We supply machine builders, and several of them now want a big arm to put into their palletising and machine-tending cells. Please design a six-axis collaborative robot arm for them: 30 kg including the gripper at 1800 mm reach, with the load's centre up to 100 mm in front of the tool face. We expect 200 a year. Each arm has to cost us about $16,000 to build, controller cabinet excluded, or they'll buy a fenced robot instead.

It bolts to their pedestals: eight M10 on a 300 mm circle, at 30° and 60° in each quarter, plus two 8 mm dowels. The tool side is ISO 9409-1-50-4-M6. Grippers need 24 V at half an amp, two inputs and two outputs, on an 8-pin M8 plug. The cabinet gives 48 V and trips at 100 A; its two cables end in MIL-DTL-5015 plugs, shell size 28. Keep the arm under 175 kg so that their hoists can place it. It should swing at least 150° each way at the base and turn the tool 300° each way. The three big axes should manage 90°/s and the wrist 130°/s. Repeatability of 0.2 mm is enough.

People will work next to it, so ISO 10218-1 applies, and nothing outside may snag on cartons or sleeves. If the power fails, it has to hold its load and sink no more than 10 mm, and we must be able to free a pinned person without drive power. Cells are dusty and get splashed: IP54, 0 to 45 °C. Our customers' fitters should be able to change a drive without taking the whole arm to pieces.

---

**What 30 kg does at the end of the arm**

1. **Load case.** The worst pose is level, with the wrist turned so that the load lies furthest out. The load's lever from the shoulder is then 1.6 + √(0.2² + 0.259²) = 1.93 m, so 30 kg gives 30 × 9.81 × 1.93 = 568 N m. The arm's own weight brings the shoulder to about 1200 N m, an estimate to be tested. The elbow sees 320 N m from the load and about 550 in all, the first wrist joint 96 and about 116. Acceleration comes on top.

2. **Six joints in series, no counterbalance.** A counterweight on a 0.4 m lever would need 1200 / (9.81 × 0.4) = 306 kg, and the whole arm may weigh 175. The shoulder drive therefore carries the full moment.

3. **Three parallel axes and an offset wrist.** Shoulder to elbow is 840 mm, elbow to first wrist axis 760 and the wrist offset 200: 1800 mm. A wrist with three crossing axes is more compact, but needs different nested housings. Offset axes let one casting pattern serve all three wrist housings, 600 castings a year, and the cost aim decides for that. The forearm's line runs 252 mm beside the upper arm's, which leaves 252 − 80 − 64 = 108 mm between the tubes.

**Drives that must fit inside the joints**

4. **Three drive sizes for six joints.**
   - J1 and J2: hollow cycloidal reducer, 125:1, rated 1250 N m and used to 2200 peak. The motor gives 16 × 125 = 2000 N m before losses. The elbow's strain wave unit, at 586 N m, would carry under half the shoulder's load.
   - J3: strain wave, 160:1, 580 N m rated and 840 peak, against 550. The motor gives 5.5 × 160 = 880 before losses.
   - J4 to J6: strain wave, 100:1, 140 and 200 N m, against 116. The motor gives 2.4 × 100 = 240 before losses.
   
   J1 lifts nothing on a level floor, but its bearing takes the shoulder's tilting moment, so it shares J2's drive.

5. **A hollow stack that comes off whole.** From the driven link to the lid lie output flange, reducer, motor, brake, two encoders and drive board. The reducer's outer ring turns the link; its centre is bolted to the motor housing. All the drive's structural screws are then driven from the lid end. Twelve holes in the motor housing reach the ring screws, so a drive leaves its link as one unit.

6. **Speed sets the shaft seals.** At 100°/s J2's motor runs at 2083 rpm. J3's, at 110°/s, runs at 2933 rpm, or 10.8 m/s on its Ø70 shaft. The seals are FKM.

7. **Brakes on the motor shafts.** Through the gears they hold 24 × 125 = 3000 N m at J2, 8 × 160 = 1280 at J3 and 2.5 × 100 = 250 in the wrist. A brake on J2's output would itself need 1200 N m. They close by springs. Two hold-to-run buttons on the cabinet release one joint from a battery.

8. **Two absolute encoders per joint.** One step of the 19-bit output ring is 2π × 1800 / 2¹⁹ = 0.022 mm at full reach, well below 0.2.

**Getting power and signals through six turning joints**

9. **A drive board in every joint.** With drives in the cabinet, 15 phase wires for J2 to J6, with encoder and brake leads, would have to twist in J1's Ø42.6 tube. Boards in a chain need only plus, minus, earth and one bus cable. Supply wires are 16 mm² as far as J3; a 25 A fuse there protects the wrist's 2.5 mm².

10. **Hanging loops, no slip rings.** The tool needs a limited turn, so loose wires suffice. About 570 mm is free to twist in J1 and J2: 175° / 0.57 m = 307° a metre. J6's four thin cores take 360° / 0.48 m = 750° a metre. P-clips and combs keep the twist off the plugs.

**A smooth skin that seals**

11. **Sand-cast A356 for the links.** Milled from solid, the J1 housing would start as a block of 310 × 240 × 323 mm, or 65 kg. Die-casting tools are hard to pay back at 200 arms a year. Sand patterns suit both the hollow shapes and the cost aim. The structural castings are hardened to T6.

12. **Upper arm as one tube with flanges.** It is Ø160 with a 7 mm wall. At J2's peak the plain tube sees 2200 N m / 123 cm³ = 18 N/mm². Welding flanges to bought tube would add jigs and a heat treatment after welding.

13. **Seams and lids.** Each 2 mm seam holds an axial lip seal. Every lid lies on a rubber cord, with bonded seals under its screws. The screws that hold J4 on the forearm lie inside and are tightened through one plugged M12 port, so no flange stands out there. The upper arm's 24 flange screws go in from outside, and bare heads would stand 12 mm proud at the shoulder and 7.6 at the elbow. A split cuff covers each ring of them, flush with the housing beside it and held by four sunk M4 screws. The two cuffs add 1 kg.

14. **Base.** It is a cone on a Ø320 foot. At 2200 N m each pedestal screw is pulled with at most 4 × 2200 / (8 × 0.3) = 3.7 kN. The two cabinet connectors sit side by side on a pad.

**How the pieces are made**

- Base, housings, lids, upper arm and forearm: sand-cast A356 and painted. Bores and seats are machined after casting, so these faces carry stock.
- Tool collar, output flanges, motor housings and brake plates: turned 6061-T6. Tool flange: turned 7075-T6, because grippers are changed on its threads.
- Cuffs: 6061-T6 rings, turned, milled out for the screw heads, sawn in two and painted.
- Rotor shafts: turned 42CrMo4, with hardened seal tracks and ground seats.
- Cable tubes: drawn 304 tube, turned at the ends.
- Base cover and encoder plates: laser-cut 5052. Cable combs: laser-cut acetal. Base gasket: laser-cut nitrile.
- Clip brackets: sawn S235 angle, zinc plated. Grease plugs: turned 303.
- Drive boards and tool board: FR4, etched and populated.
- Bought: reducers, motors, brakes, encoders, bearings, seals, connectors and screws.

**Order of assembly and service**

1. Fit the connectors to the base, and stack J1's drive on its top face.
2. Fit earth lugs, gasket and cover; lower the J1 housing over the drive and screw it down through its inner bulkhead.
3. Stack J2's drive on J1's branch. With both runs of wire up, fit combs, board, earth lugs and lid.
4. Fit the J2 housing and upper arm, close J2 likewise, and fit the J3 housing. As each of the upper arm's flanges is screwed down, close its cuff over the heads.
5. Stack J3's drive on the forearm and slide it into the elbow. Close J3 and bolt on J4.
6. Build each wrist drive on its link and slide it into the housing before it.
7. Fit the tool flange with its board last, from the front, by six screws.
8. Set the zeros, run in and calibrate.

For service, the lid, board, cable combs and bulkhead screws come out first, and at J1 and J2 the grease plugs, which reach through the housing; then the housing slides off the drive. A stator is bonded in, so it is changed with its motor housing.

**Check against the brief**

- 30 kg at 1800 mm, centre 100 mm out: reach met, load to be tested. The estimates stay within the gears' ratings, with 1200 of 1250 N m at J2, 550 of 580 at J3 and 116 of 140 at J4, but the margins are thin, and steady work at full reach shortens the elbow reducer's life. The arm's own moments, from the parts' masses, and that reducer's life in a palletising cycle have to be worked out before release.
- Under 175 kg: met, 155 kg.
- Swing and tool turn: met, ±175° against 150° and ±360° against 300°. Software alone limits travel; there are no hard stops. An overrun can tear live supply wires, so every joint needs hard stops, J6's allowing more than one turn. Their strength has to be worked out, and they may cost a few degrees of travel. The harness's twisting life is to be tested.
- 90 and 130°/s: drives are rated 100, 110 and 150°/s; to be tested under load.
- 48 V, 100 A: missed with everything at full power. J2, J3 and the wrist alone can draw 55 + 32 + 15 = 102 A, so the controller must plan moves within the limit.
- 0.2 mm repeatability: to be tested.
- Holding the load: met on brake ratings. Sinking is estimated at 3 to 5 mm, against 10; to be tested.
- Freeing a person without drive power: provided, but not yet safe; to be tested. With its brake open, J2 can fall on that person under 1200 N m, so the arm must be held up before the brake opens, and each drive board must short its motor's windings during release to slow the joint. Shorted windings also resist the push that frees someone, so that force and the sinking speed have to be worked out.
- ISO 10218-1: to be assessed. Collisions are to be sensed from motor current; how hard the loaded arm then strikes, and how fast it may move beside people, must be calculated first and then measured.
- Nothing to snag: missed at the plugs and on the foot. No cable runs along the arm's outside, and cuffs cover the upper arm's flange screws, but the gripper's plug sticks out at the collar, and the cabinet's two at the base. The pedestal screws' heads, on their washers, stand 11.5 mm above the foot and need smooth caps. Rounded guards must close over the plugs; the collar's guard must clear the wrist. To size them we need from you how long these plugs are and which way their cables leave.
- IP54 and 0 to 45 °C: to be tested.
- Pedestal, tool face and cabinet plugs: met for the eight M10 on 300 mm, the four M6 on 50 mm and shell size 28. Still open are the dowels and the plugs' contacts. Please tell us where your pedestals' two dowels sit; ours are drawn on the same circle at 168° and 348°, seen from above with the connectors at 270°. We also need the plugs' contact layout, drawn as three for power and twelve for signals.
- Gripper supply: met on rating, 0.8 A at 24 V against 0.5, two inputs and two outputs on an M8 socket.
- Drive change: met. The arm parts at one joint, and twelve ring screws free the drive. The wires must be undone and drawn back first, and at J1 a hoist has to lift the whole arm off its pedestal, because the base's wires are reached from below.
- $16,000: not costed; suppliers' prices for 200 arms a year have to be gathered and added up before release. One wrist pattern, the shared large drive and sand casting serve it.

The model that follows doesn't yet have the hard stops, the slowed brake release, the guards over the plugs or the caps on the pedestal screws. People will work beside this arm, so please don't release it for production until all of them are in.

design.py (build123d, millimetres) builds the pieces and their assembly, and ends with product, the parts list, where each made piece names the folder of its shop programs. Its other words: bodies: what moves as one, the first standing still; joins: how the copies of a body hold; joints: a tree, each at 0 in the pose drawn; couples: gears, screws, belts and cables; cables: drawn only; order: each copy with the way it comes from, and how far; show: about six seconds of the product at work; stands: false if it is held, hung or bolted down; mounted: what a wall, door or bench holds; yearly: how many are made in a year; spec: the ratings, loads, sizes and flows of such a product; drives: what moves each axis; tools: tool points with their payload; unit: two parts of one bought reducer or screw. Part 1 of 3:

FILE: design.py
"""Six-axis collaborative arm, 30 kg at 1800 mm."""

import math
from dataclasses import dataclass, replace
from functools import cache
from types import SimpleNamespace

from build123d import *


# ---------------------------------------------------------------- axes and pose
BASE_H = 153
UPPER_ARM, FOREARM, FOREARM_STEP = 840, 760, 127
SHOULDER_ANGLE, ELBOW_ANGLE, WRIST_1_ANGLE, WRIST_2_ANGLE = 33.5, -80, -42.5, -90  # from the arm stretched upright
TRAVEL, ELBOW_TRAVEL, TOOL_TRAVEL = 175, 150, 360  # each way
SEAM, SEAL_H = 2, 2.7  # gap between a link's face and the mouth of the next housing, and the free height of its seal

# ---------------------------------------------------------------- joint modules
# A module's z = 0 is the face of the link that it turns; z runs toward the lid, x toward the branch.
MODULE_SIZES = {
    "d": (240, 190, 130),
    "wall": (9, 7, 6),
    "skirt_d": (226, 180, 122),
    "spigot_d": (180, 140, 70),
    "flange_d": (224, 174, 116),
    "flange_t": (14, 10, 7),
    # reducer
    "ratio": (125, -160, -100),
    "ring_d": (220, 170, 110),
    "ring_t": (30, 32, 22),
    "ring_pcd": (203, 158, 102),
    "ring_m": (10, 6, 4),
    "ring_screw": (65, 55, 40),
    "dowel_d": (8, 6, 4),
    "gear_l": (78, 56, 40),
    "roller": (9, 6, 3.5),
    "cam_d": (104, 100, 62),
    "hub_d": (150, 134, 86),
    "hub_pcd": (126, 112, 73),
    "hub_m": (10, 6, 4),
    "hub_screw": (40, 35, 25),
    "hub_washer": (18, 11, 0),
    "gear_bore": (52, 46, 29),
    "input_d": (70, 64, 42),
    "input_pcd": (61, 55, 35.5),
    "input_m": (4, 4, 3),
    "input_screw": (45, 30, 20),
    "o_ring_d": (108, 96, 65),
    "o_ring_cord": (2, 2, 1),
    # motor housing and shaft
    "seat_t": (24, 18, 13),
    "case_d": (172, 146, 94.4),
    "case_m": (5, 4, 2.5),
    "case_screw": (25, 25, 20),
    "end_room": (16.5, 12.5, 10.5),
    "access_d": (16.5, 10.5, 7.2),
    "seal_d": (100, 90, 62),
    "journal": (80, 70, 50),
    "bearing_d": (100, 90, 65),
    "bearing_w": (10, 10, 7),
    "spring_t": (0.8, 0.8, 0.6),
    "waves": (8, 8, 6),
    "shaft_bore": (70, 63, 42),
    "key_w": (4, 3, 3),
    "key_depth": (2.5, 1.8, 1.8),
    # motor and brake
    "stator_d": (150, 130, 85),
    "stack": (50, 25, 23),
    "winding": (7.5, 6.5, 5.5),
    "rim": (3, 2.8, 2.2),
    "air_d": (106, 94, 66),
    "rotor_bore": (84, 74, 53),
    "slots": (24, 24, 18),
    "poles": (20, 20, 16),
    "brake_d": (150, 125, 84),
    "brake_l": (32, 26, 22),
    "brake_pcd": (134, 110, 74),
    "brake_m": (5, 4, 3),
    "brake_screw": (40, 40, 30),
    # cable tube, pillars and housing screws
    "tube_d": (47.625, 44.45, 25.4),
    "tube_seat": (46, 43, 24),
    "pillar_pcd": (110, 110, 74),
    "pillar_m": (4, 4, 3),
    "bulkhead_t": (18, 14, 9),
    "shell_pcd": (200, 162, 106),
    "shell_m": (10, 6, 5),
    "shell_screw": (40, 30, 20),
    "shell_washer": (20, 12, 9),
    "relief": (6, 6, 26),  # how high the wall is machined over the bulkhead; in the wrist, all the way that a screw must come down on its axis
    "shell_angles": ((30, 60, 120, 150, 210, 240, 300, 330),) * 2 + ((30, 90, 150, 210, 270, 330),),
    "shell_dowel_angle": (0, 90, 60),
    "lid_m": (5, 4, 3),
    "lid_screw": (16, 12, 12),
    "lid_inset": (13, 12, 11),
    # wires
    "power_wire": (7, 7, 3.4),  # 16 and 2.5 mm2
    "tube_wire": (7, 3.4, 3.4),
    "phase_wire": (4.5, 3, 2),
    "lane": (7, 6, 3.6),
    "riser": (98, 83, 52),
    "notch_w": (18, 13, 10),  # for the motor's leads, in the brake plate
    "notch_r": (70, 60, 41),
    "lead_r": (79, 66.5, 44.5),
    "loop_r": (100, 80, 72),  # the harness's slack loop
    "loop_angle": (155, 162, 155),  # of its rising leg, clear of the motor's leads
    "loop_top": (329.5, 247, 205),
    "loop_low": (227, 164, 78),
    # earth screws in the lid's seat, and where the branch's earth wire goes down past the board
    "tube_earth": ((-67, -74), (-62, -54), (-40, -51)),
    "branch_earth": ((26, 96), (79, 25), (-40, 51)),
    "earth_drop": ((95, 28), (51, 64), (48, 25)),
}
SPIGOT_L, HUB_PILOT, INPUT_STUB = 4, 3, 3
PLAY, LINK_PLAY, RING_PLAY = 0.04, 0.14, 0.15  # off a pilot's diameter: within a drive, where it enters a casting, and in the motor's encoder ring
TIGHT = 0.02  # off the holes that hold a dowel or bearing, and on those that slip over a dowel
BOND, SETTING = 0.06, 0.8  # off a bonded seat's diameter; the room in which an encoder ring is set and a stack's errors are lost
BUSH_PLAY = 0.15  # off the cable tube's journal; its acetal bush takes up 0.09 of that at 0 C
DIAMOND_LAND, DIAMOND_WAIST = 0.125, 0.8  # shares of a diamond pin's diameter: the width of its two lands, and across its relieved sides
LEAD_IN = 0.5
RING_SCREWS, RING_START, SIX = 12, 15, 6
LIP_T, SPRING_H, SPRING_FREE, GEAR_COVER = 2, 2, 3, 6
BRAKE_ANGLE, PILLAR_ANGLE, LEAD_ANGLE, BRAKE_LEAD_ANGLE = 90, 30, 150, 228
INPUT_DOWEL, INPUT_DOWEL_L = 3, 10
STATOR_BOND, STATOR_LEDGE, PLATE_SPIGOT = 0.1, 2, 8  # the stator is bonded into its bore, on a ledge; the brake plate's spigot has the same play there, and stops short of it
SET_M, SET_L, SET_ANGLES = 3, 6, (90, 180)  # set screws of the encoder rings
STATOR_KEY_ANGLE, STATOR_KEYWAY = 90, 1.5  # the same screw stands in a keyway of the stator, and clocks its leads
PILLAR_L, PLATE_T, ENCODER_T, READER_T, READER_M = 15, 3.04, 5, 4.6, 2.5
MOTOR_READER_ANGLE, OUTPUT_READER_ANGLE, READER_SPAN = 235, 320, 18
TUBE_WALL, KEY_L = 2.5, 10
CLAMP_T, CLAMP_M, CLAMP_STEM, CLAMP_TOOTH, CLAMP_GRIP = 4, 3, 10, 3, 0.2
CLAMP_ANGLES = {"tube": 205, "branch": 0}
CLAMP_ROWS = {"tube": {"bus": -2, "earth": -1, "plus": 0, "minus": 1}, "branch": {"plus": -2, "minus": -1, "bus": 1}}  # in pitches from the stem
GREASE_Z, GREASE_D, GREASE_RING, GREASE_CORD = 104, 5, 6, 1.5
GREASE_BORE, GREASE_SEAT = 15, 1.5  # a grease plug's way through the housing, and the depth of its seat in the motor housing
GREASE_INLET, GREASE_OUTLETS, GREASE_DRAIN = 180, (90, 270), 8  # J1 uses one outlet and J2 the other
GREASE_WAYS = (GREASE_INLET, *GREASE_OUTLETS)
BUS_WIRE, SIGNAL_WIRE, THERMISTOR_WIRE, TOOL_WIRE = 4, 2, 1.5, 2.5

PITCH = {2.5: 0.45, 3: 0.5, 4: 0.7, 5: 0.8, 6: 1, 8: 1.25, 10: 1.5, 12: 1.75}
CLEAR = {2.5: 2.9, 3: 3.4, 4: 4.5, 5: 5.5, 6: 6.6, 8: 9, 10: 11, 12: 13.5}
HEAD = {2.5: 4.5, 3: 5.5, 4: 7, 5: 8.5, 6: 10, 8: 13, 10: 16}  # ISO 4762
WASHER = {5: (5.3, 10, 1), 6: (6.4, 12, 1.6), 10: (10.5, 20, 2)}  # ISO 7089: bore, outside, thickness
BONDED = {3: (3.6, 7.5, 1), 4: (4.9, 8.6, 1), 5: (5.7, 10, 1)}  # bonded seals: a steel ring with a nitrile lip
KEY = {2.5: 2, 3: 2.5, 4: 3, 5: 4, 6: 5, 8: 6, 10: 8}
LUGS = {  # tubular crimp lugs, by the wire's diameter
    7: SimpleNamespace(name="Earth lug", mm2=16, m=6, screw=12, palm=12, t=2, end=24, tube=7.5, bore=5.5, barrel=11, grams=4.9),
    3.4: SimpleNamespace(name="Wrist earth lug", mm2=2.5, m=4, screw=8, palm=8, t=1.2, end=14, tube=4, bore=2.4, barrel=6, grams=0.8),
}


class Module:
    """The sizes of one joint module, and the levels that follow from them."""

    def __init__(self, name, column):
        self.name = name
        self.__dict__.update({key: row[column] for key, row in MODULE_SIZES.items()})
        self.bulkhead_bore = math.ceil(self.case_d) + 2
        self.case_pcd = (self.case_d + self.stator_d) / 2
        self.stator_bore = self.stator_d + STATOR_BOND
        self.lip_d = self.bearing_d - 5
        self.brake_seat, self.encoder_seat = self.journal - 1, self.journal - 2
        self.tube_bore = self.tube_d - 2 * TUBE_WALL
        self.z_ring = self.flange_t + self.ring_t
        self.z_hub = self.flange_t + self.gear_l
        self.z_front = self.z_hub - HUB_PILOT
        self.z_seat = self.z_front + self.seat_t
        self.z_bulkhead = self.z_seat + self.bulkhead_t
        self.z_lip = self.z_hub + 2 + self.bearing_w
        self.z_wall = self.z_lip + LIP_T + self.bearing_w
        self.z_web = self.z_hub + INPUT_STUB + self.input_screw - 1.5 * self.input_m
        self.z_stack = self.z_wall + self.hub_m + 2 + self.winding
        self.z_case = self.z_stack + self.stack + self.end_room
        self.z_brake_hub = self.z_case + self.bearing_w + 1
        self.z_brake = self.z_case + self.bearing_w + SPRING_H + 4
        self.z_key = self.z_brake + 7
        self.z_back = self.z_brake + self.brake_l
        self.z_plate = self.z_back + PILLAR_L
        self.z_encoder = self.z_plate - READER_T - SETTING - ENCODER_T
        self.z_output_encoder = self.z_plate + PLATE_T + 5
        self.z_tube_end = self.z_output_encoder + ENCODER_T + SETTING
        self.z_board = self.z_plate + PLATE_T + PILLAR_L
        self.reader_r = {"motor": self.journal / 2 + 11, "output": self.tube_seat / 2 + 16}
        self.ring_seats = {"motor": self.encoder_seat - RING_PLAY, "output": self.tube_seat - 1 - PLAY}
        self.encoder_rings = {"motor": (self.encoder_seat, self.journal + 12), "output": (self.tube_seat - 1, self.tube_seat + 22)}


LARGE, MEDIUM, SMALL = Module("Large", 0), Module("Medium", 1), Module("Small", 2)


# ---------------------------------------------------------------- housings
@dataclass(frozen=True, eq=False)
class Housing:
    module: Module
    axis: float  # from the link's face to the branch's axis
    length: float  # to the top of the lid
    branch: float  # from the main axis to the branch's face
    lid_seam: float
    ring_t: float  # the branch's end wall
    branch_bore: float
    blend: float
    lid_round: float
    circles: tuple  # x, y, radius: the lid's outline is drawn taut round them
    hump_from: float
    slope: float = 0
    tick: int = 1  # side of the zero marks at mouth and branch
    grease_ports: tuple = ()


WRIST_HUMP, WRIST_NOSE, NOSE_BLEND, NOSE_FADE, RIDGE_X, LID_SLOPE = 38, 9, 6, 16, 28, 13
J1 = Housing(LARGE, 150, 375, 190, 325, 32, LARGE.spigot_d, 6, 4, ((0, 0, 120), (76, 0, 58)), 150, LID_SLOPE, grease_ports=(GREASE_INLET, GREASE_OUTLETS[1]))
J2 = Housing(LARGE, 150, 370, 160, 325, 32, 180, 5, 4, ((0, 0, 120), (120, -80, 30), (-248, 0, 400), (120, 80, 30)), 150, LID_SLOPE, grease_ports=(GREASE_INLET, GREASE_OUTLETS[0]))
J3 = Housing(MEDIUM, 125, 285, 130, 246, 26, 160, 5, 4, ((0, 0, 95), (62, 0, 45)), 125, LID_SLOPE, tick=-1)
WRIST = Housing(SMALL, 112, 224, 88, 212, 18, SMALL.spigot_d, 4, 7, ((0, 0, 65), (-WRIST_HUMP, 0, 65)), 42, tick=-1)
STOCK = 2  # left on the castings' machined faces
CAST_R = 4  # in the castings' inside corners
LID_T, LID_GRIP, BOSS_L, LID_DRAFT = 5, 4, 18, 1.5
CORD_D, GROOVE_W, GROOVE_DEPTH = 1.78, 2.381, 1.35
TICK_L, TICK_D, TICK_DEPTH = 14, 3.175, 0.3
BEAD_W, BEAD_LAND, BEAD_DEPTH = 7, 1, 1.5  # the bevelled bead that ends J1's branch at the shoulder's seam
BACK_FACE_W = 6
WEB_ANGLE, WEB_FLARE, WEB_L, WEB_R = 53, 15, 60, 8  # where the webs leave J3's bulkhead, their run into the branch's wall, and the round between
PORT_M, PORT_D, PORT_HEAD, PORT_L, PORT_SEAL_T = 8, 14, 4.4, 16, 1  # ISO 7380 M8 on a bonded seal
PORT_SEAT, PORT_BOSS_D, PORT_BOSS_T = 4.5, 20, 16
TEST_PORT_X = 85
PLUG_D, PLUG_H, PLUG_KEY = 14.6, 7, 5  # the grease plug's head
PLUG_L, PLUG_SOCKET, PLUG_PILOT, PLUG_NECK = 12, 3.5, (5.1, 5), 6.2  # shank, depth of the socket, the hole drilled for it, and the thread's relief
PLUG_RING, PLUG_CORD, PLUG_GROOVE, PLUG_GROOVE_W, PLUG_GROOVE_Z = 11.5, 2, 11.8, 2.65, 2.2
WRIST_PCD, WRIST_M, WRIST_SCREW, WRIST_WASHER, WRIST_DOWEL = 88, 6, 30, 12, 6  # J4 on the forearm
WRIST_GRIP, WRIST_SEAT_D = 16, 102  # the branch's end wall is faced from behind for those screws
ACCESS_Z, ACCESS_M, ACCESS_KEY = 95, 12, 6  # ISO 4026 plug in the back of J4's hump
SHELF_W, SHELF_FROM, SHELF_T, SHELF_FACED, PIN_GROOVE = 60, 36, 10.5, 152, (46, 54, 3)  # takes the heat of a bridge to the housing's wall
GAP_PAD, GAP_PAD_AT, SHELF_GAP = (50, 10, 2), (41, 63), 1.6  # under the low and the high switches

# ---------------------------------------------------------------- base
FOOT_D, FOOT_T, CONE_D, CONE_TOP = 320, 20, 288, 122
BASE_WALL, FOOT_WALL, BASE_TOP_T, BASE_MOUTH = 9, 13, 32, 236
RIB_W, RIB_H, RIB_R, RIB_ANGLES = 9, 50, 157, range(-45, 270, 45)
ANCHOR_PCD, ANCHOR_M, ANCHOR_SEAT, ANCHOR_ANGLES = 300, 10, 21, (30, 60, 120, 150, 210, 240, 300, 330)  # seats for ISO 7089 washers
FLOOR_DOWEL, FLOOR_DOWEL_ANGLES = 8, (12, 192)
PAD_W, PAD_Y, PAD_LOW, PAD_HIGH, PAD_WALL = 122, -163, 10, 72, 16
CONNECTOR_X, CONNECTOR_Z = 28.5, 41
SOCKET_FLANGE, SOCKET_HOLES, SOCKET_T, SOCKET_D, SOCKET_L, SOCKET_BACK = 50.8, 39.7, 3, 44, 12, 41.3  # flange, holes and rear barrel of MIL-DTL-5015 shell size 28
SOCKET_BORE, SOCKET_M, SOCKET_HOLE, SOCKET_GASKET_T, SQUEEZED = 42, 3, 3.7, 0.8, 0.8
SOCKET_MOUTH, SOCKET_DEPTH, CAP_T = 38, 6, 1.5
COVER_D, COVER_T, COVER_PCD, COVER_RECESS, GASKET_T, GASKET_BORE = 270, 3.42, 258, 8.5, 1, 238
COVER_M, COVER_SCREW, COVER_THREAD = 4, 12, 9  # cover and gasket give the screws over one diameter of grip
SOCKET_TAIL = 20
EARTH_PCD, EARTH_ANGLES, EARTH_LAND_D = 200, (240, 300), 214  # on a turned land under the base's top, midway between J1's ring screws
EARTH_Z = BASE_H - BASE_TOP_T + STOCK

# ---------------------------------------------------------------- upper arm and forearm
ARM_L = UPPER_ARM - J2.branch - J3.branch
ARM_D, ARM_WALL, ARM_FLANGE_T, ARM_EDGE, ARM_ROOT = 160, 7, 22, 0.8, 1.2
ARM_MOUTH, ARM_RIM_T = 90, 12  # a rim inside each end carries a harness clip
ARM_ENDS = {J2: (214, 10, 45, 8), J3: (175, 6, 35, 6)}  # bolt circle, thread, screw length, dowel
CUFF_BORE, CUFF_ROOF, CUFF_R, CUFF_PLAY, CUFF_SAW = 164, 2.5, 3, 0.8, 2  # split rings over the heads of those screws; the saw leaves a gap between the halves
CUFF_M, CUFF_SCREW, CUFF_GRIP, CUFF_ANGLES = 4, 12, 4, (30, 150)  # the angles are those of one half, which is itself turned by RING_START
FOREARM_L = FOREARM - WRIST.branch
FOREARM_D, FOREARM_WALL, BEND_R = 128, 7, 84
ELBOW_RIM, NECK_L, NECK_D, FLARE_L = 18, 32, 148, 210  # the tube flares over this length toward the elbow
FOREARM_END_T, FOREARM_END_BORE = 22, 44
CORE_PLUG_RUN = 194  # along the forearm's line, to the plug on the outside of its bend

# ---------------------------------------------------------------- tool end
COLLAR_BAND, COLLAR_L, COLLAR_TICK = 15, 26, 5
TOOL_D, TOOL_T, TOOL_EDGE, TOOL_BOSS_H = 108, 14, 2, 7
TOOL_BOSS_D, TOOL_PCD, TOOL_M, TOOL_THREAD, TOOL_RECESS, TOOL_PIN = 63, 50, 6, 11, 31.5, 6  # ISO 9409-1-50-4-M6, on top of the boss
TOOL_SCREW_PCD, TOOL_SCREW_M, TOOL_SCREW_L, TOOL_SCREW_SINK = 84, 6, 20, 6.5
TOOL_PILOT_L, TOOL_HOLLOW = 3, 60
TOOL_SOCKET_AT, TOOL_SOCKET_TILT, TOOL_SOCKET_M = (-55, 0, -17.5), 22, 10
TOOL_BOARD_D, TOOL_BOARD_PCD, TOOL_PILLAR_L = 62, 50, 6


# ---------------------------------------------------------------- harness clips
@dataclass(frozen=True, eq=False)
class Clip:
    """A P-clip; z = 0 is the face that it is screwed to, and the bundle runs along y."""

    d: float
    reach: float  # from the bundle's axis to the screw
    m: int = 5
    w: float = 12
    t: float = 0.8
    bend: float = 1.5
    liner: float = 1.5
    liner_run: float = 0  # along the lower leg
    liner_arc: float = 0
    spread: float = 0  # degrees from one power wire to the next

    @property
    def height(self):
        return self.d / 2 + self.liner + self.t

    @property
    def legs(self):
        return 2 * self.t + 0.2


CLIPS = {7: Clip(15, 14.5, liner_run=6.7, liner_arc=293, spread=115), 3.4: Clip(8, 12.5, liner_run=4.7, liner_arc=281, spread=90)}  # by the power wires' diameter
LEAD_CLIP = Clip(4, 10, m=4, w=10, t=1.2, bend=1, liner=0)  # nylon, for the tool board's lead
CLIP_GRIP, LINER_W, SLEEVE_D, SLEEVE_L = 0.3, 14.4, 4.5, 10
BRACKET_FEET = {"Long": 25.4, "Short": 15.875}  # steel angles of 1 x 5/8 and 5/8 x 5/8 x 1/8 inch
BRACKET_H, BRACKET_T, BRACKET_W, BRACKET_M, BRACKET_SCREW, BRACKET_PITCH, BRACKET_EDGE = 15.875, 3.175, 22, 4, 8, 12, 5
CLIP_X, CLIP_Z = 5, 8.5  # the clip's screw, on the bracket's upright
ARM_LANE = 22  # from the upper arm's axis to the harness


# ---------------------------------------------------------------- boards
@dataclass(frozen=True, eq=False)
class Board:
    d: float
    t: float
    flat: float  # the edge toward the branch, where the harness comes by
    bore: float
    pillar_pcd: float
    pillar_m: float
    power_pitch: dict
    phase_pitch: float
    plug_h: float
    grommet: tuple  # bore, flange diameter, flange thickness
    inlet: str  # the side from which supply and bus arrive
    releases: int  # brake release cores in the bus that arrives
    sockets: dict


LARGE_BOARD = Board(150, 2, 70, 40, LARGE.pillar_pcd, LARGE.pillar_m, {"tube": 16, "branch": 16}, 15, 14, (34, 46, 2.2), "tube", 6, {
    "motor": (0, 50), "branch power": (38, -20), "tube power": (-47, -18), "branch bus": (44, 8), "tube bus": (-44, 8), "spur": (-44, 16),
    "motor encoder": (-24, -56), "output encoder": (24, -56), "brake": (-46, -44), "thermistor": (-42, 46)})
MEDIUM_BOARD = replace(LARGE_BOARD, power_pitch={"tube": 5, "branch": 16}, inlet="branch", releases=4)
SMALL_BOARD = Board(102, 1.6, 46, 20, SMALL.pillar_pcd, SMALL.pillar_m, {"tube": 5, "branch": 5}, 10.16, 10, (16, 25, 2), "branch", 3, {
    "motor": (0, 33), "branch power": (27, -13), "tube power": (-28, -13), "branch bus": (25, 3), "tube bus": (-30, 3), "spur": (-29, 10.5),
    "motor encoder": (-15, -37), "output encoder": (15, -37), "brake": (-33, -26), "thermistor": (-26, 31)})
BOARDS = {LARGE: LARGE_BOARD, MEDIUM: MEDIUM_BOARD, SMALL: SMALL_BOARD}
TOOL_BOARD_T, TOOL_SOCKETS = 1.6, {"bus": (8, 20), "tool": (8, -20)}
SIGNAL_PLUG_H, BOARD_HOLE = 5, {3: 3.2, 4: 4.3}

UP, DOWN = (Align.CENTER, Align.CENTER, Align.MIN), (Align.CENTER, Align.CENTER, Align.MAX)
FLIP = Rot(180, 0, 0)


# ================================================================ sketches and holes
def polar(r, angle):
    return r * math.cos(math.radians(angle)), r * math.sin(math.radians(angle))


def circle_of(pcd, angles):
    return [polar(pcd / 2, angle) for angle in angles]


def evenly(pcd, count, start=0):
    return circle_of(pcd, [start + k * 360 / count for k in range(count)])


def above(z):
    return Plane.XY.offset(z)


def below(z):
    """A face that looks down; the patterns on it are mirrored in y."""
    return Plane((0, 0, z), x_dir=(1, 0, 0), z_dir=(0, 0, -1))


def radial(r, angle, z):
    return Plane((*polar(r, angle), z), x_dir=(0, 0, 1), z_dir=(*polar(1, angle), 0))


def broken(corners):
    """An outline of (diameter, z) from corners (diameter, z) and (diameter, z, chamfer)."""
    points = []
    for k, (d, z, *size) in enumerate(corners):
        if not size:
            points.append((d, z))
            continue
        for other in (corners[k - 1], corners[(k + 1) % len(corners)]):
            share = size[0] / math.hypot((other[0] - d) / 2, other[1] - z)
            points.append((d + (other[0] - d) * share, z + (other[1] - z) * share))
    return points


def half_section(corners, radius=0):
    """The sketch to revolve about z."""
    with BuildSketch(Plane.XZ) as section:
        Polygon(*[(d / 2, z) for d, z in broken(corners)], align=None)
        if radius:
            fillet(section.vertices().filter_by(lambda v: v.X > 0), radius)
    return section.sketch


def ring_outline(bore, d, low, high, edge=None):
    return [(*corner, edge) if edge else corner for corner in ((bore, low), (d, low), (d, high), (bore, high))]


def taut(circles, inset=0):
    """The straight runs of an outline drawn taut round circles: start, end and the direction of their normal."""
    runs = []
    for (x0, y0, r0), (x1, y1, r1) in zip(circles, circles[1:] + circles[:1]):
        normal = math.degrees(math.atan2(y1 - y0, x1 - x0) - math.acos((r0 - r1) / math.hypot(x1 - x0, y1 - y0)))
        (u0, v0), (u1, v1) = polar(r0 - inset, normal), polar(r1 - inset, normal)
        runs.append(((x0 + u0, y0 + v0), (x1 + u1, y1 + v1), normal))
    return runs


def lid_outline(h, z, inset=0):
    """The section of a housing at its lid end."""
    with BuildSketch(above(z)) as outline:
        runs = taut(h.circles, inset)
        with BuildLine():
            for (x, y, r), before, after in zip(h.circles, runs[-1:] + runs[:-1], runs):
                u, v = polar(r - inset, before[2] + (after[2] - before[2]) % 360 / 2)
                ThreePointArc(before[1], (x + u, y + v), after[0])
                Line(after[0], after[1])
        make_face()
    return outline.sketch


@dataclass
class Holes:
    """A pattern of like holes that go into a face. kind: drill, ream, tap, sink (flat-bottomed) or mark."""

    name: str
    face: Plane
    spots: list
    d: float
    depth: float
    kind: str = "drill"
    through: bool = False
    pitch: float = 0
    sunk: float = 0  # diameter of a 90 degree countersink in the face; its cone runs on 1 above it

    def threads(self):
        ends = [[list(self.face.from_local_coords((x, y, z))) for z in (0, -self.depth)] for x, y in self.spots]
        return [{"male": False, "d": self.d, "pitch": self.pitch or PITCH[self.d], "from": a, "to": b} for a, b in ends if self.kind == "tap"]


def sink(patterns):
    """Cuts the patterns into the part that is being built."""
    for holes in patterns:
        with Locations(*[holes.face * Pos(x, y) for x, y in holes.spots]):
            Cylinder(holes.d / 2, holes.depth, align=DOWN, mode=Mode.SUBTRACT)
            if holes.sunk:
                with Locations((0, 0, 1)):
                    Cone(0, holes.sunk / 2 + 1, holes.sunk / 2 + 1, align=DOWN, mode=Mode.SUBTRACT)


def tick(face, d, side, length=TICK_L):
    """A zero mark that runs in from a seam; with the joint at zero it meets its mate."""
    return Holes("zero mark", face, [(0, side * (d / 2 + TICK_D / 2 - TICK_DEPTH))], TICK_D, length, "mark")


def link_holes(j, face):
    """What a link's face needs to take a joint module."""
    grip = j.ring_screw - j.z_ring
    return [
        Holes("ring screws", face, evenly(j.ring_pcd, RING_SCREWS, RING_START), j.ring_m, grip + 1.5 * PITCH[j.ring_m] + 0.5, "tap"),
        Holes("ring dowel", face, [(j.ring_pcd / 2, 0)], j.dowel_d - TIGHT, 2 * j.dowel_d, "ream"),
    ]


@dataclass
class Anchor:
    """A P-clip on an angle bracket, which holds the harness where it leaves a joint or a link."""

    wire: float  # the power wires' diameter
    bracket: str
    face: Location  # on the harness's axis, turned like a branch's face; clip and bracket stand toward -z, the bracket on the side of +x

    @property
    def clip(self):
        return CLIPS[self.wire]

    @property
    def heel(self):
        """The bracket's frame."""
        return self.face * FLIP * Rot(0, 0, -90) * Pos(self.clip.reach - CLIP_X, self.clip.height)

    @property
    def holes(self):
        return Holes("bracket screws", Plane(self.heel), bracket_screws(self.bracket), BRACKET_M, BRACKET_SCREW - BRACKET_T + 1.5, "tap")


def bracket_screws(bracket):
    return [(side * BRACKET_PITCH / 2, BRACKET_FEET[bracket] - BRACKET_EDGE) for side in (-1, 1)]


# ================================================================ base
def base_outline(stock=0):
    lean = 0.3 * stock  # the pattern's draft on rim and neck
    rim = [(FOOT_D - lean, -stock), (FOOT_D, PAD_LOW), (FOOT_D - lean, FOOT_T)]
    return [(0, -stock), *rim, (CONE_D, FOOT_T), (LARGE.d + lean, CONE_TOP), (LARGE.d - lean, BASE_H + stock), (0, BASE_H + stock)]


def base_body(stock=0):
    """Foot, cone, ribs and connector pad."""
    with BuildPart() as body:
        revolve(half_section(base_outline(stock)), Axis.Z)
        fillet(body.edges().filter_by(GeomType.CIRCLE).filter_by(lambda e: abs(e.radius - CONE_D / 2) < 0.01), 5)
        with BuildPart(mode=Mode.PRIVATE) as rib:
            with BuildSketch(Plane.YZ):
                with Locations((0, FOOT_T - 1)):
                    Trapezoid(RIB_W, RIB_H, 88.5, align=(Align.CENTER, Align.MIN))  # drafted
            extrude(amount=RIB_R)
            with BuildSketch(Plane.XZ):
                Polygon((CONE_D / 2 - 12, FOOT_T - 1), (RIB_R, FOOT_T - 1), (CONE_D / 2 - 12, RIB_H + 6), align=None)
            extrude(amount=RIB_W, both=True, mode=Mode.INTERSECT)
            fillet(rib.edges().sort_by(SortBy.LENGTH)[-2:], 3)
        with Locations(*[Rot(0, 0, angle) for angle in RIB_ANGLES]):
            add(rib.part)
        fillet(body.edges(Select.NEW), 2)
        with BuildPart():
            with BuildSketch(Plane.XZ.offset(CONE_D / 2 - 40)):
                with Locations((0, (PAD_LOW + PAD_HIGH) / 2)):
                    Trapezoid(PAD_W + 3, PAD_HIGH - PAD_LOW, 88.5)  # drafted
                fillet(vertices().group_by(Axis.Y)[-1], 5)
            extrude(amount=70)
            split(bisect_by=Plane((0, PAD_Y - stock, PAD_HIGH), z_dir=(0, -1, 0.01 * stock)), keep=Keep.BOTTOM)
        fillet(body.edges(Select.NEW).filter_by(lambda e: e.center().Z > FOOT_T + 0.5), CAST_R)
    return body.part


def base_room(stock=0):
    """The cored inside, with a pocket behind the connectors."""
    low, top = FOOT_T, BASE_H - BASE_TOP_T
    bore = LARGE.spigot_d - 2 * stock
    with BuildPart() as room:
        revolve(half_section([(0, low), (CONE_D - 2 * FOOT_WALL, low), (LARGE.d - 2 * BASE_WALL, top), (0, top)], CAST_R), Axis.Z)
        revolve(half_section([(0, -9), (BASE_MOUTH, -9), (BASE_MOUTH, low + 1), (bore, low + 1), (bore, BASE_H + 9), (0, BASE_H + 9)]), Axis.Z)
        with BuildSketch(Plane.XZ.offset(60)):
            with Locations((0, CONNECTOR_Z + 1)):
                RectangleRounded(2 * CONNECTOR_X + SOCKET_BORE + 7, 2 * (CONNECTOR_Z + 1 - low) + 2, 6)
        extrude(amount=-PAD_Y - PAD_WALL - 60)
        fillet(room.faces().sort_by(Axis.Y)[0].edges(), CAST_R)
    return room.part


PAD_FACE = Plane((0, PAD_Y, CONNECTOR_Z), x_dir=(1, 0, 0), z_dir=(0, -1, 0))
SOCKET_SCREWS = [(x * SOCKET_HOLES / 2, y * SOCKET_HOLES / 2) for x in (-1, 1) for y in (-1, 1)]
BASE_FACE = Plane((0, 0, BASE_H), x_dir=(0, 1, 0), z_dir=(0, 0, 1))


def base_holes():
    sockets = [(-CONNECTOR_X, 0), (CONNECTOR_X, 0)]
    return [
        *link_holes(LARGE, BASE_FACE),
        Holes("anchor seats", above(FOOT_T + 22), circle_of(ANCHOR_PCD, ANCHOR_ANGLES), ANCHOR_SEAT, 22.5, "sink"),
        Holes("anchor bolts", above(FOOT_T), circle_of(ANCHOR_PCD, ANCHOR_ANGLES), CLEAR[ANCHOR_M], FOOT_T, through=True),
        Holes("floor dowels", below(0), circle_of(ANCHOR_PCD, FLOOR_DOWEL_ANGLES), FLOOR_DOWEL, 12, "ream"),
        Holes("cover screws", below(COVER_RECESS), evenly(COVER_PCD, SIX), COVER_M, COVER_THREAD, "tap"),
        Holes("earth screws", below(EARTH_Z), circle_of(EARTH_PCD, [-angle for angle in EARTH_ANGLES]), 6, 12, "tap"),
        Holes("connector bores", PAD_FACE, sockets, SOCKET_BORE, PAD_WALL + CAST_R, "sink", through=True),
        Holes("connector screws", PAD_FACE, [(x + u, v) for x, _ in sockets for u, v in SOCKET_SCREWS], SOCKET_M, 7.5, "tap"),
        tick(BASE_FACE, LARGE.d, 1),
    ]


def make_base():
    with BuildPart() as base:
        add(base_body())
        add(base_room(), mode=Mode.SUBTRACT)
        Cylinder(COVER_D / 2 + 1, COVER_RECESS, align=UP, mode=Mode.SUBTRACT)
        revolve(half_section(lead_in(LARGE.spigot_d, BASE_H)), Axis.Z, mode=Mode.SUBTRACT)
        with Locations((0, 0, EARTH_Z)):
            Cylinder(EARTH_LAND_D / 2, 2 * STOCK, align=DOWN, mode=Mode.SUBTRACT)
        sink(base_holes())
    return base.part


def lead_in(bore, z, way=1):
    """The cone that breaks the mouth of a bore; way is the side on which the mouth opens."""
    return [(0, z - way), (bore - 1, z - 1.5 * way), (bore + 2, z), (0, z)]


def make_base_cover():
    with BuildPart() as cover:
        with BuildSketch():
            Circle(COVER_D / 2)
            with PolarLocations(COVER_PCD / 2, SIX):
                Circle(CLEAR[COVER_M] / 2, mode=Mode.SUBTRACT)
        extrude(amount=COVER_T)
    return cover.part


def make_base_gasket():
    with BuildPart() as gasket:
        with BuildSketch():
            Circle(COVER_D / 2)
            Circle(GASKET_BORE / 2, mode=Mode.SUBTRACT)
            with PolarLocations(COVER_PCD / 2, SIX):
                Circle(CLEAR[COVER_M] / 2, mode=Mode.SUBTRACT)
        extrude(amount=GASKET_T)
    return gasket.part


# ================================================================ housings and lids
def branch_face(h):
    return Plane((h.branch, 0, h.axis), x_dir=(0, 0, 1), z_dir=(1, 0, 0))


def lid_screws(h):
    r, inset = h.module.d / 2, h.module.lid_inset
    if h is WRIST:
        return [(r - inset, 0), (-WRIST_HUMP / 2, r - inset), (inset - r - WRIST_HUMP, 0), (-WRIST_HUMP / 2, inset - r)]
    return [(max(x + size for x, _, size in h.circles) - inset, 0), (0, r - inset), (inset - r, 0), (0, inset - r)]


TEST_PORT = Plane((TEST_PORT_X, -LARGE.d / 2, J2.axis), x_dir=(0, 0, 1), z_dir=(0, -1, 0))  # for the leak test, on the side of J2's branch
ACCESS_PORT = radial(SMALL.d / 2 + WRIST_HUMP, 180, ACCESS_Z)


def nose_blend():
    """The cove under a wrist's hump; it is turned about an axis of its own, so that it runs out to both sides."""
    r, z = SMALL.d / 2 - NOSE_FADE - 0.1, WRIST.hump_from
    with BuildPart() as cove:
        with BuildSketch(Plane.XZ):
            with Locations((0, z - NOSE_BLEND)):
                Rectangle(r + NOSE_BLEND, NOSE_BLEND + 1, align=Align.MIN)
            with Locations((r + NOSE_BLEND, z - NOSE_BLEND + 0.05)):
                Circle(NOSE_BLEND, mode=Mode.SUBTRACT)
        revolve(axis=Axis.Z)
    return Pos(-NOSE_FADE) * cove.part


def tee(h, inset, low, high, branch, blend):
    """Barrel, hump and branch, set in from the housing's outside."""
    r = h.module.d / 2 - inset
    with BuildPart() as body:
        with Locations((0, 0, low)):
            Cylinder(r, high - low, align=UP, rotation=(0, 0, 180))
        if h is WRIST:
            with BuildPart() as hump:
                with BuildSketch(above(h.hump_from + inset)):
                    with Locations((-WRIST_HUMP / 2 - 1.5, 0)):
                        SlotCenterToCenter(WRIST_HUMP - 2.5, 2 * r - 0.5)
                extrude(amount=high - h.hump_from - inset)
                fillet(hump.edges().group_by(Axis.Z)[0], WRIST_NOSE - inset)
        else:
            extrude(lid_outline(h, h.hump_from, inset), high - h.hump_from, dir=(0, 0, 1))
        with BuildSketch(Plane.YZ.offset(2)):
            with Locations((0, h.axis)):
                Circle(r - 0.25)
        extrude(amount=branch - 2)
        on_branch = lambda p: abs(math.hypot(p.Y, p.Z - h.axis) - r + 0.25) < 0.02 and 0 < p.X < branch - 1
        crotch = [e for e in body.edges() if on_branch(e @ 0.3) and on_branch(e @ 0.6) and e.geom_type != GeomType.LINE]
        fillet(crotch, blend)
        if h is WRIST and not inset:
            add(nose_blend())
    return body.part


@cache
def housing_body(h, stock=0):
    with BuildPart() as body:
        add(tee(h, 0, SEAM - stock, h.lid_seam + stock, h.branch + stock, h.blend))
        if h is J1:
            d, face = h.module.d, branch_face(h)
            waist = [(d, -BEAD_LAND), (d - 2 * BEAD_DEPTH, -BEAD_W), (d, -BEAD_W - 2 * BEAD_DEPTH)]
            revolve(face * half_section(waist), Axis(face.origin, face.z_dir), mode=Mode.SUBTRACT)
    return body.part


def bosses(h, low, spots, width):
    """The plan of bosses at the lid's seat; each runs out into the wall."""
    middle = -WRIST_HUMP / 2 if h is WRIST else 0
    with BuildSketch(above(low)) as plan:
        for x, y in spots:
            with Locations(Location((x, y), math.degrees(math.atan2(y, x - middle))) * Pos(h.module.lid_inset / 2)):
                SlotCenterToCenter(h.module.lid_inset, width)
    return plan.sketch


def lid_bosses(h, low):
    return bosses(h, low, lid_screws(h), 2 * h.module.lid_m + 5)


def earth_screws(j):
    """The lugs of the earth wires that come from the tube and from the branch, and their places on the lid's seat."""
    return {"tube": (LUGS[j.tube_wire], j.tube_earth), "branch": (LUGS[j.power_wire], j.branch_earth)}


def shelf_top(j):
    return j.z_board - SHELF_GAP


def shelf(j):
    """As cast: it reaches from the wall in under the board's bridge, with a groove for the motor socket's pins."""
    top, (near, far, depth) = shelf_top(j) + STOCK, PIN_GROOVE
    with BuildPart() as ledge:
        with BuildSketch(Plane.YZ):
            with Locations((SHELF_FROM, top)):
                Rectangle(j.d / 2 - SHELF_FROM, SHELF_T + STOCK, align=(Align.MIN, Align.MAX))
            with Locations(((near + far) / 2, top)):
                RectangleRounded(far - near, 2 * (depth + STOCK), 2, mode=Mode.SUBTRACT)
        extrude(amount=SHELF_W / 2, both=True)
    return ledge.part


def bulkhead_webs(j):
    """They round off the wedges between the bulkhead and the branch's wall, where the whole load passes."""
    r = j.d / 2 - j.wall
    (x, y), (u, v) = polar(r, WEB_ANGLE), polar(WEB_L, WEB_FLARE)
    with BuildPart() as webs:
        with BuildSketch(above(j.z_seat - STOCK)):
            Polygon((0, 0), (x, y), (x + u, y + v), (0, y + v), align=None)
            mirror(about=Plane.XZ)
            Circle(r)
            fillet(vertices().sort_by_distance((r, 0, 0))[:2], WEB_R)
            Circle(j.bulkhead_bore / 2, mode=Mode.SUBTRACT)
        extrude(amount=j.bulkhead_t + 2 * STOCK)
    return webs.part


@cache
def housing_room(h):
    """The cored inside of a housing, with stock on all that is machined."""
    j = h.module
    with BuildPart() as room:
        add(tee(h, j.wall, -9, h.lid_seam + 9, h.branch, h.blend))
        with Locations(branch_face(h)):
            Cylinder(j.d / 2 - 1, h.ring_t, align=DOWN, mode=Mode.SUBTRACT)
        revolve(half_section(ring_outline(j.bulkhead_bore - 2 * STOCK, j.d - 2 * j.wall, j.z_seat - STOCK, j.z_bulkhead + STOCK)), Axis.Z, mode=Mode.SUBTRACT)
        if h is J3:
            add(bulkhead_webs(j), mode=Mode.SUBTRACT)
        if h is J2:
            with Locations(TEST_PORT):
                Cylinder(PORT_BOSS_D / 2, PORT_BOSS_T, align=DOWN, mode=Mode.SUBTRACT)
        if h is not WRIST:
            add(shelf(j), mode=Mode.SUBTRACT)
        extrude(lid_bosses(h, h.lid_seam - BOSS_L), BOSS_L + 9, dir=(0, 0, 1), mode=Mode.SUBTRACT)
        for lug, spot in earth_screws(j).values():
            extrude(bosses(h, h.lid_seam - BOSS_L, [spot], 2 * lug.m + 3), BOSS_L + 9, dir=(0, 0, 1), mode=Mode.SUBTRACT)
        with Locations(branch_face(h).offset(9)):
            Cylinder(h.branch_bore / 2 - STOCK, h.ring_t + 10, align=DOWN)
    return room.part


def cord_inset(h):
    return h.module.wall / 2


def grease_ports(h):
    return [radial(h.module.d / 2, angle, GREASE_Z) for angle in h.grease_ports]


def arm_dowel_spot(h):
    return polar(ARM_ENDS[h][0] / 2, RING_START)


def arm_holes(h, face, tapped):
    pcd, m, length, dowel = ARM_ENDS[h]
    screws, (x, y) = evenly(pcd, RING_SCREWS), arm_dowel_spot(h)
    if tapped:
        return [Holes("upper arm screws", face, screws, m, length - ARM_FLANGE_T - WASHER[m][2] + 2.5, "tap"), Holes("upper arm dowel", face, [(x, y)], dowel - TIGHT, 12, "ream")]
    return [Holes("flange screws", face, screws, CLEAR[m], ARM_FLANGE_T, through=True), Holes("flange dowel", face, [(x, -y)], dowel + TIGHT, 10, "ream")]


WRIST_SCREWS, WRIST_DOWEL_AT = evenly(WRIST_PCD, SIX, 30), (WRIST_PCD / 2, 0)


def housing_holes(h, on_forearm=False):
    j, face = h.module, branch_face(h)
    holes = [
        Holes("bulkhead screws", below(j.z_seat), circle_of(j.shell_pcd, j.shell_angles), CLEAR[j.shell_m], j.bulkhead_t, through=True),
        Holes("bulkhead dowel", below(j.z_seat), circle_of(j.shell_pcd, [-j.shell_dowel_angle]), j.dowel_d + TIGHT, j.bulkhead_t, "ream", True),
        Holes("lid screws", above(h.lid_seam), lid_screws(h), j.lid_m, j.lid_screw - LID_GRIP + 1.5, "tap"),
        *[Holes("earth screw", above(h.lid_seam), [spot], lug.m, lug.screw, "tap") for lug, spot in earth_screws(j).values()],
        *[Holes("grease port", port, [(0, 0)], GREASE_BORE, j.wall, through=True, sunk=GREASE_BORE + 1.4) for port in grease_ports(h)],
        tick(below(SEAM), j.d, -h.tick),
    ]
    if h in ARM_ENDS:
        holes += arm_holes(h, face, True)
    elif on_forearm:
        holes += [
            Holes("forearm screws", face, WRIST_SCREWS, CLEAR[WRIST_M], WRIST_GRIP, through=True),
            Holes("forearm dowel", face, [WRIST_DOWEL_AT], WRIST_DOWEL + TIGHT, 10, "ream"),
            Holes("access port", ACCESS_PORT, [(0, 0)], ACCESS_M, j.wall + 1, "tap", True),  # a straight ball-end driver reaches all six screws through it, within 19 degrees
        ]
    else:
        holes += [*link_holes(j, face), tick(face, j.d - 0.5, h.tick)]
    if h is J2:
        holes += [Holes("test port's seat", TEST_PORT, [(0, 0)], PORT_D + 2, PORT_SEAT, "sink"), Holes("test port", TEST_PORT, [(0, 0)], PORT_M, PORT_BOSS_T, "tap", True)]
    return holes


def mouth_outline(j):
    """What is machined from the mouth: skirt, seat, bulkhead bore, the bulkhead's back and the wall beside its screws."""
    back = j.d - 2 * j.wall + 1
    return [(0, SEAM), (j.skirt_d + 1, SEAM), (j.skirt_d, SEAM + LEAD_IN), (j.skirt_d, j.z_seat), (j.bulkhead_bore, j.z_seat), (j.bulkhead_bore, j.z_bulkhead),
            (back, j.z_bulkhead), (back, j.z_bulkhead + j.relief), (0, j.z_bulkhead + j.relief)]


def branch_outline(h, on_forearm):
    """What is machined from the branch's face, measured along the branch."""
    bore, clear = h.branch_bore, -WRIST_GRIP - BACK_FACE_W
    back = [(bore, -WRIST_GRIP), (WRIST_SEAT_D, -WRIST_GRIP), (WRIST_SEAT_D, clear), (0, clear)] if on_forearm else [(bore, -h.ring_t - 0.5), (0, -h.ring_t - 0.5)]
    return [(0, 0), (bore + 1, 0), (bore, -LEAD_IN), *back]


def make_housing(h, on_forearm=False):
    with BuildPart() as housing:
        add(housing_body(h))
        add(housing_room(h), mode=Mode.SUBTRACT)
        revolve(half_section(mouth_outline(h.module)), Axis.Z, mode=Mode.SUBTRACT)
        revolve(branch_face(h) * half_section(branch_outline(h, on_forearm)), Axis(branch_face(h).origin, (1, 0, 0)), mode=Mode.SUBTRACT)
        groove = lid_outline(h, h.lid_seam, cord_inset(h) - GROOVE_W / 2) - lid_outline(h, h.lid_seam, cord_inset(h) + GROOVE_W / 2)
        extrude(groove, GROOVE_DEPTH, dir=(0, 0, -1), mode=Mode.SUBTRACT)
        if h is not WRIST:
            with Locations((0, 0, shelf_top(h.module))):
                Cylinder(SHELF_FACED / 2, STOCK + 1, align=UP, mode=Mode.SUBTRACT)
        sink(housing_holes(h, on_forearm))
    return housing.part


def lid_roof(h, drop=0):
    """The sloping top of a round lid."""
    return Plane((RIDGE_X, 0, h.length - h.lid_seam - drop), z_dir=(-math.sin(math.radians(h.slope)), 0, math.cos(math.radians(h.slope))))


def lid_prism(h, inset, low, high):
    """The lid's outline between two levels, drafted from its seat at z = 0."""
    lean = math.tan(math.radians(LID_DRAFT))
    with BuildPart() as prism:
        loft([lid_outline(h, z, inset + z * lean) for z in (low, high)], ruled=True)
    return prism.part


def crown(shape):
    """The edges round the top of a lid."""
    tops = shape.faces().filter_by(lambda f: f.normal_at().Z > 0.9).edges()
    return [e for e in tops if tops.count(e) == 1]


def lid_body(h, stock=0):
    with BuildPart() as body:
        add(lid_prism(h, 0, -stock, h.length - h.lid_seam))
        if h.slope:
            split(bisect_by=lid_roof(h), keep=Keep.BOTTOM)
        fillet(crown(body.part), h.lid_round)
    return body.part


def lid_room(h):
    height = h.length - h.lid_seam
    with BuildPart() as room:
        add(lid_prism(h, h.module.wall, -STOCK, height - LID_T))
        if h.slope:
            split(bisect_by=lid_roof(h, LID_T), keep=Keep.BOTTOM)
        fillet(crown(room.part), CAST_R - 1)
        extrude(lid_bosses(h, -STOCK), height + STOCK, dir=(0, 0, 1), taper=-LID_DRAFT, mode=Mode.SUBTRACT)
    return room.part

def lid_holes(h):
    height, m = h.length - h.lid_seam, h.module.lid_m
    return [Holes("screw heads", above(height), lid_screws(h), BONDED[m][1] + 0.4, height - LID_GRIP, "sink"), Holes("screws", below(0), lid_screws(h), CLEAR[m], LID_GRIP, through=True)]


def make_lid(h):
    with BuildPart() as lid:
        add(lid_body(h))
        add(lid_room(h), mode=Mode.SUBTRACT)
        sink(lid_holes(h))
    return lid.part


# ================================================================ upper arm and forearm
def upper_arm_inside():
    """From the elbow's end down to the shoulder's."""
    bore, low, high = ARM_D - 2 * ARM_WALL, ARM_RIM_T - SPIGOT_L, ARM_L + SPIGOT_L - ARM_RIM_T
    return [(ARM_MOUTH, high, 2), (bore, high, CAST_R), (bore, low, CAST_R), (ARM_MOUTH, low, 2)]


def upper_arm_outline():
    low, high, top = J2.branch_bore - LINK_PLAY, J3.branch_bore - LINK_PLAY, ARM_L - ARM_FLANGE_T
    return [(ARM_MOUTH, -SPIGOT_L), (low, -SPIGOT_L, LEAD_IN), (low, 0), (LARGE.d - 0.5, 0, LEAD_IN), (LARGE.d - 0.5, ARM_FLANGE_T, ARM_EDGE), (ARM_D, ARM_FLANGE_T, ARM_ROOT),
            (ARM_D, top, ARM_ROOT), (MEDIUM.d - 0.5, top, ARM_EDGE), (MEDIUM.d - 0.5, ARM_L, LEAD_IN), (high, ARM_L), (high, ARM_L + SPIGOT_L, LEAD_IN), (ARM_MOUTH, ARM_L + SPIGOT_L),
            *upper_arm_inside()]


ARM_ANCHORS = [Anchor(MEDIUM.power_wire, "Long", end * Pos(ARM_LANE, 0, -SPIGOT_L)) for end in (Location(), Pos(0, 0, ARM_L) * FLIP)]


def cuff_holes(h, face):
    angles = [RING_START + half + angle for half in (0, 180) for angle in CUFF_ANGLES]
    return Holes("cuff screws", face, circle_of(ARM_ENDS[h][0], angles), CUFF_M, CUFF_SCREW - CUFF_GRIP + 1.5, "tap")


def upper_arm_holes():
    cuffs = [cuff_holes(J2, above(ARM_FLANGE_T)), cuff_holes(J3, below(ARM_L - ARM_FLANGE_T))]
    return arm_holes(J2, below(0), False) + arm_holes(J3, above(ARM_L), False) + cuffs + [anchor.holes for anchor in ARM_ANCHORS]


def make_upper_arm():
    with BuildPart() as arm:
        revolve(half_section(upper_arm_outline()), Axis.Z)
        sink(upper_arm_holes())
    return arm.part


def make_cuff(h):
    """Half of a split ring; z = 0 lies on the upper arm's flange, whose screw heads stand in the pockets."""
    pcd, m, _, _ = ARM_ENDS[h]
    _, washer, t = WASHER[m]
    room = t + m + CUFF_PLAY / 2
    top, spots = room + CUFF_ROOF, circle_of(pcd, CUFF_ANGLES)
    with BuildPart() as cuff:
        Cylinder(h.module.d / 2, top, align=UP)
        fillet(cuff.edges().group_by(Axis.Z)[-1], CUFF_R)
        Cylinder(CUFF_BORE / 2, top, align=UP, mode=Mode.SUBTRACT)
        sink([
            Holes("flange screws' pockets", below(0), evenly(pcd, RING_SCREWS, RING_START), washer + CUFF_PLAY, room, "sink"),
            Holes("screw heads", above(top), spots, HEAD[CUFF_M] + 1, top - CUFF_GRIP, "sink"),
            Holes("screws", above(CUFF_GRIP), spots, CLEAR[CUFF_M], CUFF_GRIP, through=True),
        ])
        with Locations((0, CUFF_SAW / 2, 0)):
            Box(h.module.d + 2, h.module.d, 3 * top, align=(Align.CENTER, Align.MAX, Align.CENTER), mode=Mode.SUBTRACT)
    return cuff.part


def forearm_line(run):
    """The plane across the forearm at a distance along its line: down from the elbow's face, round the bend and out along x."""
    neck, quarter = FOREARM_STEP - BEND_R, math.pi * BEND_R / 2
    turn = min(max(run - neck, 0), quarter) / BEND_R
    origin = (BEND_R * (1 - math.cos(turn)) + max(run - neck - quarter, 0), 0, -min(run, neck) - BEND_R * math.sin(turn))
    return Plane(origin, x_dir=(0, 1, 0), z_dir=(math.sin(turn), 0, -math.cos(turn)))


def flare_r(run):
    """The forearm's outside radius at a distance along its line."""
    return (FOREARM_D + (NECK_D - FOREARM_D) * (1 - (run - NECK_L) / FLARE_L) ** 2) / 2


def bent_tube(inset, length):
    """The flared bend and the straight tube, set in from the forearm's outside."""
    with BuildPart() as tube:
        for run in [NECK_L + FLARE_L * k / 10 for k in range(11)]:
            with BuildSketch(forearm_line(run)):
                Circle(flare_r(run) - inset)
        loft()
        start = forearm_line(NECK_L + FLARE_L)
        with BuildSketch(start):
            Circle(FOREARM_D / 2 - inset)
        extrude(amount=length - start.origin.X)
    return tube.part


def forearm_body(stock=0):
    r, neck = MEDIUM.d / 2, NECK_D / 2
    with BuildPart() as body:
        add(bent_tube(0, FOREARM_L + SPIGOT_L + stock))
        with BuildSketch(Plane.XZ):
            Polygon((0, -NECK_L), (neck, -NECK_L), (neck + 1, -ELBOW_RIM - 3), (r, -ELBOW_RIM), (r, stock), (0, stock), align=None)
            fillet(vertices().filter_by(lambda v: v.X == r and v.Y < 0), 3)
            fillet(vertices().filter_by(lambda v: v.X == neck + 1), 9)
        revolve(axis=Axis.Z)
    return body.part


FOREARM_END = Plane((FOREARM_L, 0, -FOREARM_STEP), x_dir=(0, 0, -1), z_dir=(1, 0, 0))
FOREARM_ANCHOR = Anchor(SMALL.power_wire, "Long", Location(FOREARM_END) * FLIP * Pos(0, CLIP_X - CLIPS[SMALL.power_wire].reach, -SPIGOT_L))
CORE_PLUG = Plane(forearm_line(CORE_PLUG_RUN).origin - (0, 0, flare_r(CORE_PLUG_RUN)), x_dir=(1, 0, 0), z_dir=(0, 0, -1))


def forearm_room():
    with BuildPart() as room:
        add(bent_tube(FOREARM_WALL, FOREARM_L - FOREARM_END_T))
        fillet(room.faces().sort_by(Axis.X)[-1].edges(), CAST_R)
        with Locations((0, 0, -NECK_L)):
            Cylinder(NECK_D / 2 - FOREARM_WALL, NECK_L + 9, align=UP)
        with Locations(FOREARM_END.offset(SPIGOT_L + 9)):
            Cylinder(FOREARM_END_BORE / 2, FOREARM_END_T + SPIGOT_L + 10, align=DOWN)
    return room.part


def forearm_holes():
    return [
        *link_holes(MEDIUM, Plane.XY),
        Holes("wrist screws", FOREARM_END, WRIST_SCREWS, WRIST_M, WRIST_SCREW - WRIST_GRIP + 0.5, "tap"),
        Holes("wrist dowel", FOREARM_END, [WRIST_DOWEL_AT], WRIST_DOWEL - TIGHT, 12, "ream"),
        FOREARM_ANCHOR.holes,
        Holes("core plug", CORE_PLUG.offset(1), [(0, 0)], PORT_M, FOREARM_WALL + 2, "tap", True),
        tick(Plane.XY, MEDIUM.d, -J3.tick),
    ]


def round_the_spigot():
    """What is milled off the wrist end to leave the spigot that J4's branch is centred on."""
    spigot = WRIST.branch_bore - LINK_PLAY
    return [(spigot, 0), (FOREARM_D + 2, 0), (FOREARM_D + 2, SPIGOT_L), (spigot - 2 * LEAD_IN, SPIGOT_L), (spigot, SPIGOT_L - LEAD_IN)]


def make_forearm():
    with BuildPart() as forearm:
        add(forearm_body())
        add(forearm_room(), mode=Mode.SUBTRACT)
        revolve(half_section([(0, -SPIGOT_L - 1), (MEDIUM.spigot_d, -SPIGOT_L - 1), (MEDIUM.spigot_d, -LEAD_IN), (MEDIUM.spigot_d + 1, 0), (0, 0)]), Axis.Z, mode=Mode.SUBTRACT)
        revolve(FOREARM_END * half_section(round_the_spigot()), Axis(FOREARM_END.origin, (1, 0, 0)), mode=Mode.SUBTRACT)
        sink(forearm_holes())
    return forearm.part


# ================================================================ tool end
TOOL_SOCKET_FACE = Plane(TOOL_SOCKET_AT, x_dir=(0, 1, 0), z_dir=(-math.cos(math.radians(TOOL_SOCKET_TILT)), 0, -math.sin(math.radians(TOOL_SOCKET_TILT))))
TOOL_SCREWS, TOOL_PILLARS = evenly(TOOL_SCREW_PCD, SIX, 30), evenly(TOOL_BOARD_PCD, 3)
TOOL_BOARD_TOP = -COLLAR_L + TOOL_PILLAR_L + TOOL_BOARD_T
TOOL_DOWEL = (TOOL_SCREW_PCD / 2, 0)
TOOL_FACE = -TOOL_T - TOOL_BOSS_H


def collar_outline():
    """Bored right through, so that the tool board comes out with the flange."""
    return [(SMALL.spigot_d, 0, LEAD_IN), (SMALL.d, 0, LEAD_IN), (SMALL.d, -COLLAR_BAND), (TOOL_D, -COLLAR_L), (SMALL.spigot_d, -COLLAR_L, LEAD_IN)]


def collar_holes():
    return [
        *link_holes(SMALL, Plane.XY),
        tick(Plane.XY, SMALL.d, WRIST.tick, COLLAR_TICK),
        Holes("flange screws", below(-COLLAR_L), TOOL_SCREWS, TOOL_SCREW_M, TOOL_SCREW_L + TOOL_SCREW_SINK - TOOL_T + 2, "tap"),
        Holes("flange dowel", below(-COLLAR_L), [TOOL_DOWEL], 4 - TIGHT, 7, "ream"),
        Holes("socket seat", TOOL_SOCKET_FACE.offset(10), [(0, 0)], 15, 10, "sink"),
        Holes("socket thread", TOOL_SOCKET_FACE, [(0, 0)], TOOL_SOCKET_M, 10, "tap", pitch=0.75),
        Holes("socket lead", TOOL_SOCKET_FACE, [(0, 0)], 7, 30, through=True),
    ]


def make_tool_collar():
    with BuildPart() as collar:
        revolve(half_section(collar_outline()), Axis.Z)
        sink(collar_holes())
    return collar.part


def tool_flange_outline():
    """z = 0 is the face that lies on the collar."""
    pilot = SMALL.spigot_d - PLAY
    return [(0, 0), (TOOL_HOLLOW, 0), (TOOL_HOLLOW, TOOL_PILOT_L, LEAD_IN), (pilot, TOOL_PILOT_L, LEAD_IN), (pilot, 0), (TOOL_D, 0, LEAD_IN), (TOOL_D, -TOOL_T, TOOL_EDGE),
            (TOOL_BOSS_D, -TOOL_T), (TOOL_BOSS_D, TOOL_FACE, LEAD_IN), (TOOL_RECESS, TOOL_FACE, LEAD_IN), (TOOL_RECESS, -TOOL_T), (0, -TOOL_T)]


def tool_flange_holes():
    return [
        Holes("tool screws", below(TOOL_FACE), evenly(TOOL_PCD, 4, 45), TOOL_M, TOOL_THREAD, "tap"),
        Holes("tool pin", below(TOOL_FACE), [(-TOOL_PCD / 2, 0)], TOOL_PIN, 8, "ream"),
        Holes("collar screw heads", below(-TOOL_T), TOOL_SCREWS, HEAD[TOOL_SCREW_M] + 1, TOOL_SCREW_SINK, "sink"),
        Holes("collar screws", below(-TOOL_T), TOOL_SCREWS, CLEAR[TOOL_SCREW_M], TOOL_T, through=True),
        Holes("collar dowel", above(0), [TOOL_DOWEL], 4 + TIGHT, 6, "ream"),
        Holes("board pillars", above(0), TOOL_PILLARS, 3, 7, "tap"),
    ]


def make_tool_flange():
    with BuildPart() as flange:
        revolve(half_section(tool_flange_outline()), Axis.Z)
        sink(tool_flange_holes())
    return flange.part


# ================================================================ joint modules: made pieces
def turned(outline, holes=()):
    with BuildPart() as piece:
        revolve(half_section(outline), Axis.Z)
        sink(holes)
    return piece.part


def ring_screws(j):
    return evenly(j.ring_pcd, RING_SCREWS, RING_START)


def hub_screws(j):
    return evenly(j.hub_pcd, RING_SCREWS, RING_START)


def brake_screws(j):
    return evenly(j.brake_pcd, 3, BRAKE_ANGLE)


def pillars(j):
    return evenly(j.pillar_pcd, 3, PILLAR_ANGLE)


def reader_screws(j, which, angle=0):
    return circle_of(2 * j.reader_r[which], (angle - READER_SPAN, angle + READER_SPAN))
